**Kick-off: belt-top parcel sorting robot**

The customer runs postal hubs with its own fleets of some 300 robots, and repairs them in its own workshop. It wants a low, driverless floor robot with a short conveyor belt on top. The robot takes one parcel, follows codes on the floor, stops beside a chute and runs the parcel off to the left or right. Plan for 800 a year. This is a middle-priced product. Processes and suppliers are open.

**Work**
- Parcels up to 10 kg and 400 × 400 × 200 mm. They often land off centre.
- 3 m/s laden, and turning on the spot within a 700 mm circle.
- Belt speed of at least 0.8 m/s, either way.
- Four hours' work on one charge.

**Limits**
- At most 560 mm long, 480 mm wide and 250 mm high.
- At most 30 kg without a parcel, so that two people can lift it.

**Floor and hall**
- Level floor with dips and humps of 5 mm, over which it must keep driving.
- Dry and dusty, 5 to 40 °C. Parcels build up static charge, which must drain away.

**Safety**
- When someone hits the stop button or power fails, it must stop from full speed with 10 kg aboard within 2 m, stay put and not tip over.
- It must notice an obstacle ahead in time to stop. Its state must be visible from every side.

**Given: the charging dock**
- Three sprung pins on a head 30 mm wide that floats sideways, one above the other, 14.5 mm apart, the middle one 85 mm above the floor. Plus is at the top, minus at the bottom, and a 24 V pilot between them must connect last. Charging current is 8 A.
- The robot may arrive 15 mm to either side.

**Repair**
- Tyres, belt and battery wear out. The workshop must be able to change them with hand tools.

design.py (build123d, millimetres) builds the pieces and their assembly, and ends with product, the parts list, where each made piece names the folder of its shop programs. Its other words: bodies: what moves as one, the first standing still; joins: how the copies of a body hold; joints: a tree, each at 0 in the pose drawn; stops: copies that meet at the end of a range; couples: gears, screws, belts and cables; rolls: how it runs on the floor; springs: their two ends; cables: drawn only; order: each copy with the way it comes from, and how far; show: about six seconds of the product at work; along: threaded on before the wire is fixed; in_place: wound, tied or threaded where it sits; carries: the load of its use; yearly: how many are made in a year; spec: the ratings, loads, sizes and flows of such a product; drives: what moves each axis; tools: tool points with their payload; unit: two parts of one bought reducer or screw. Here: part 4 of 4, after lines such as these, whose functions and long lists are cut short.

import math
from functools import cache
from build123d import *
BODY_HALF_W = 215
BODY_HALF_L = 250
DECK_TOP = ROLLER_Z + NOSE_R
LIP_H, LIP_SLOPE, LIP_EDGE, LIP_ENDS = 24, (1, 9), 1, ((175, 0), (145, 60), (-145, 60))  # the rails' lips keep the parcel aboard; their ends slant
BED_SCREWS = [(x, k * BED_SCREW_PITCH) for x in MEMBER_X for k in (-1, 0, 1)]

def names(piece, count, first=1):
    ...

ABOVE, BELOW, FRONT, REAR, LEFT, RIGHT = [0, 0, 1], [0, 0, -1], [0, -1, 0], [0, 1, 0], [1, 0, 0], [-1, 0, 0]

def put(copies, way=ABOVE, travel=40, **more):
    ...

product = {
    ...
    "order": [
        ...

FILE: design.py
        put("@deck"), put(names("Deck washer", 4)), put(names("Deck screw", 4)),  # the belt drive's lead is drawn up through the grommet; for service the conveyor comes off first
        {"group": "idler", "steps": [put("Idler tube-1"), put("Idler cap-1", REAR), put("Idler cap-2", FRONT), put("Idler axle-1", REAR, 480),
                                     *[step for n, way in ((1, REAR), (2, FRONT)) for step in (put([f"Idler bearing outer-{n}", f"Idler bearing inner-{n}"], way), put(f"Axle spacer-{n}", way))]]},
        {"group": "bed", "steps": [put("Slider bed-1"), put(names("Cross member", 2), BELOW), put(names("Bed screw", len(BED_SCREWS)))]},
        {"group": "conveyor", "steps": [
            put("Rear rail-1"), put(["Motor roller axle-1", "Motor roller tube-1", *names("Motor roller bearing", 2)], FRONT, 480), put("@idler", FRONT, 480),
            put("@bed", FRONT, 480), put(names("Member screw", 4), REAR), {"put": ["Belt-1"], "in_place": "threaded"},  # slid on slack, with the idler pushed fully in
            put("Front rail-1", FRONT), put(names("Member screw", 4, 5), FRONT), put(names("Roller set screw", 2), LEFT),
            put(names("Jack screw", 2), RIGHT)]},  # the idler is slid out by hand until the belt lies snug, and these tension it
        put("@conveyor", ABOVE, 70), put(names("Rail screw", 4), REAR), put(names("Rail screw", 4, 5), FRONT), put("Deck connector-1", LEFT, 30),
        put("End cover-1", FRONT), put("End cover-2", REAR), put(names("Cover screw", 4), LEFT), put(names("Cover screw", 4, 5), RIGHT),
    ],
    "show": [
        {"light": True, "seconds": 0.5},
        {"move": {"roll": 600}, "seconds": 2},
        {"move": {"belt": 900}, "seconds": 1.5},
        {"move": {"roll": 0}, "seconds": 2},
    ],
    "spec": {
        "size": [2 * BODY_HALF_W, 2 * BODY_HALF_L, DECK_TOP + LIP_H],
        "grams": 25000,
        "volts": 25.6, "watts": 75, "run_hours": 4,
        "loads": [{"joint": "left wheel", "newton_metres": 6}, {"joint": "right wheel", "newton_metres": 6}, {"joint": "belt", "newton_metres": 4.4}],
    },
}
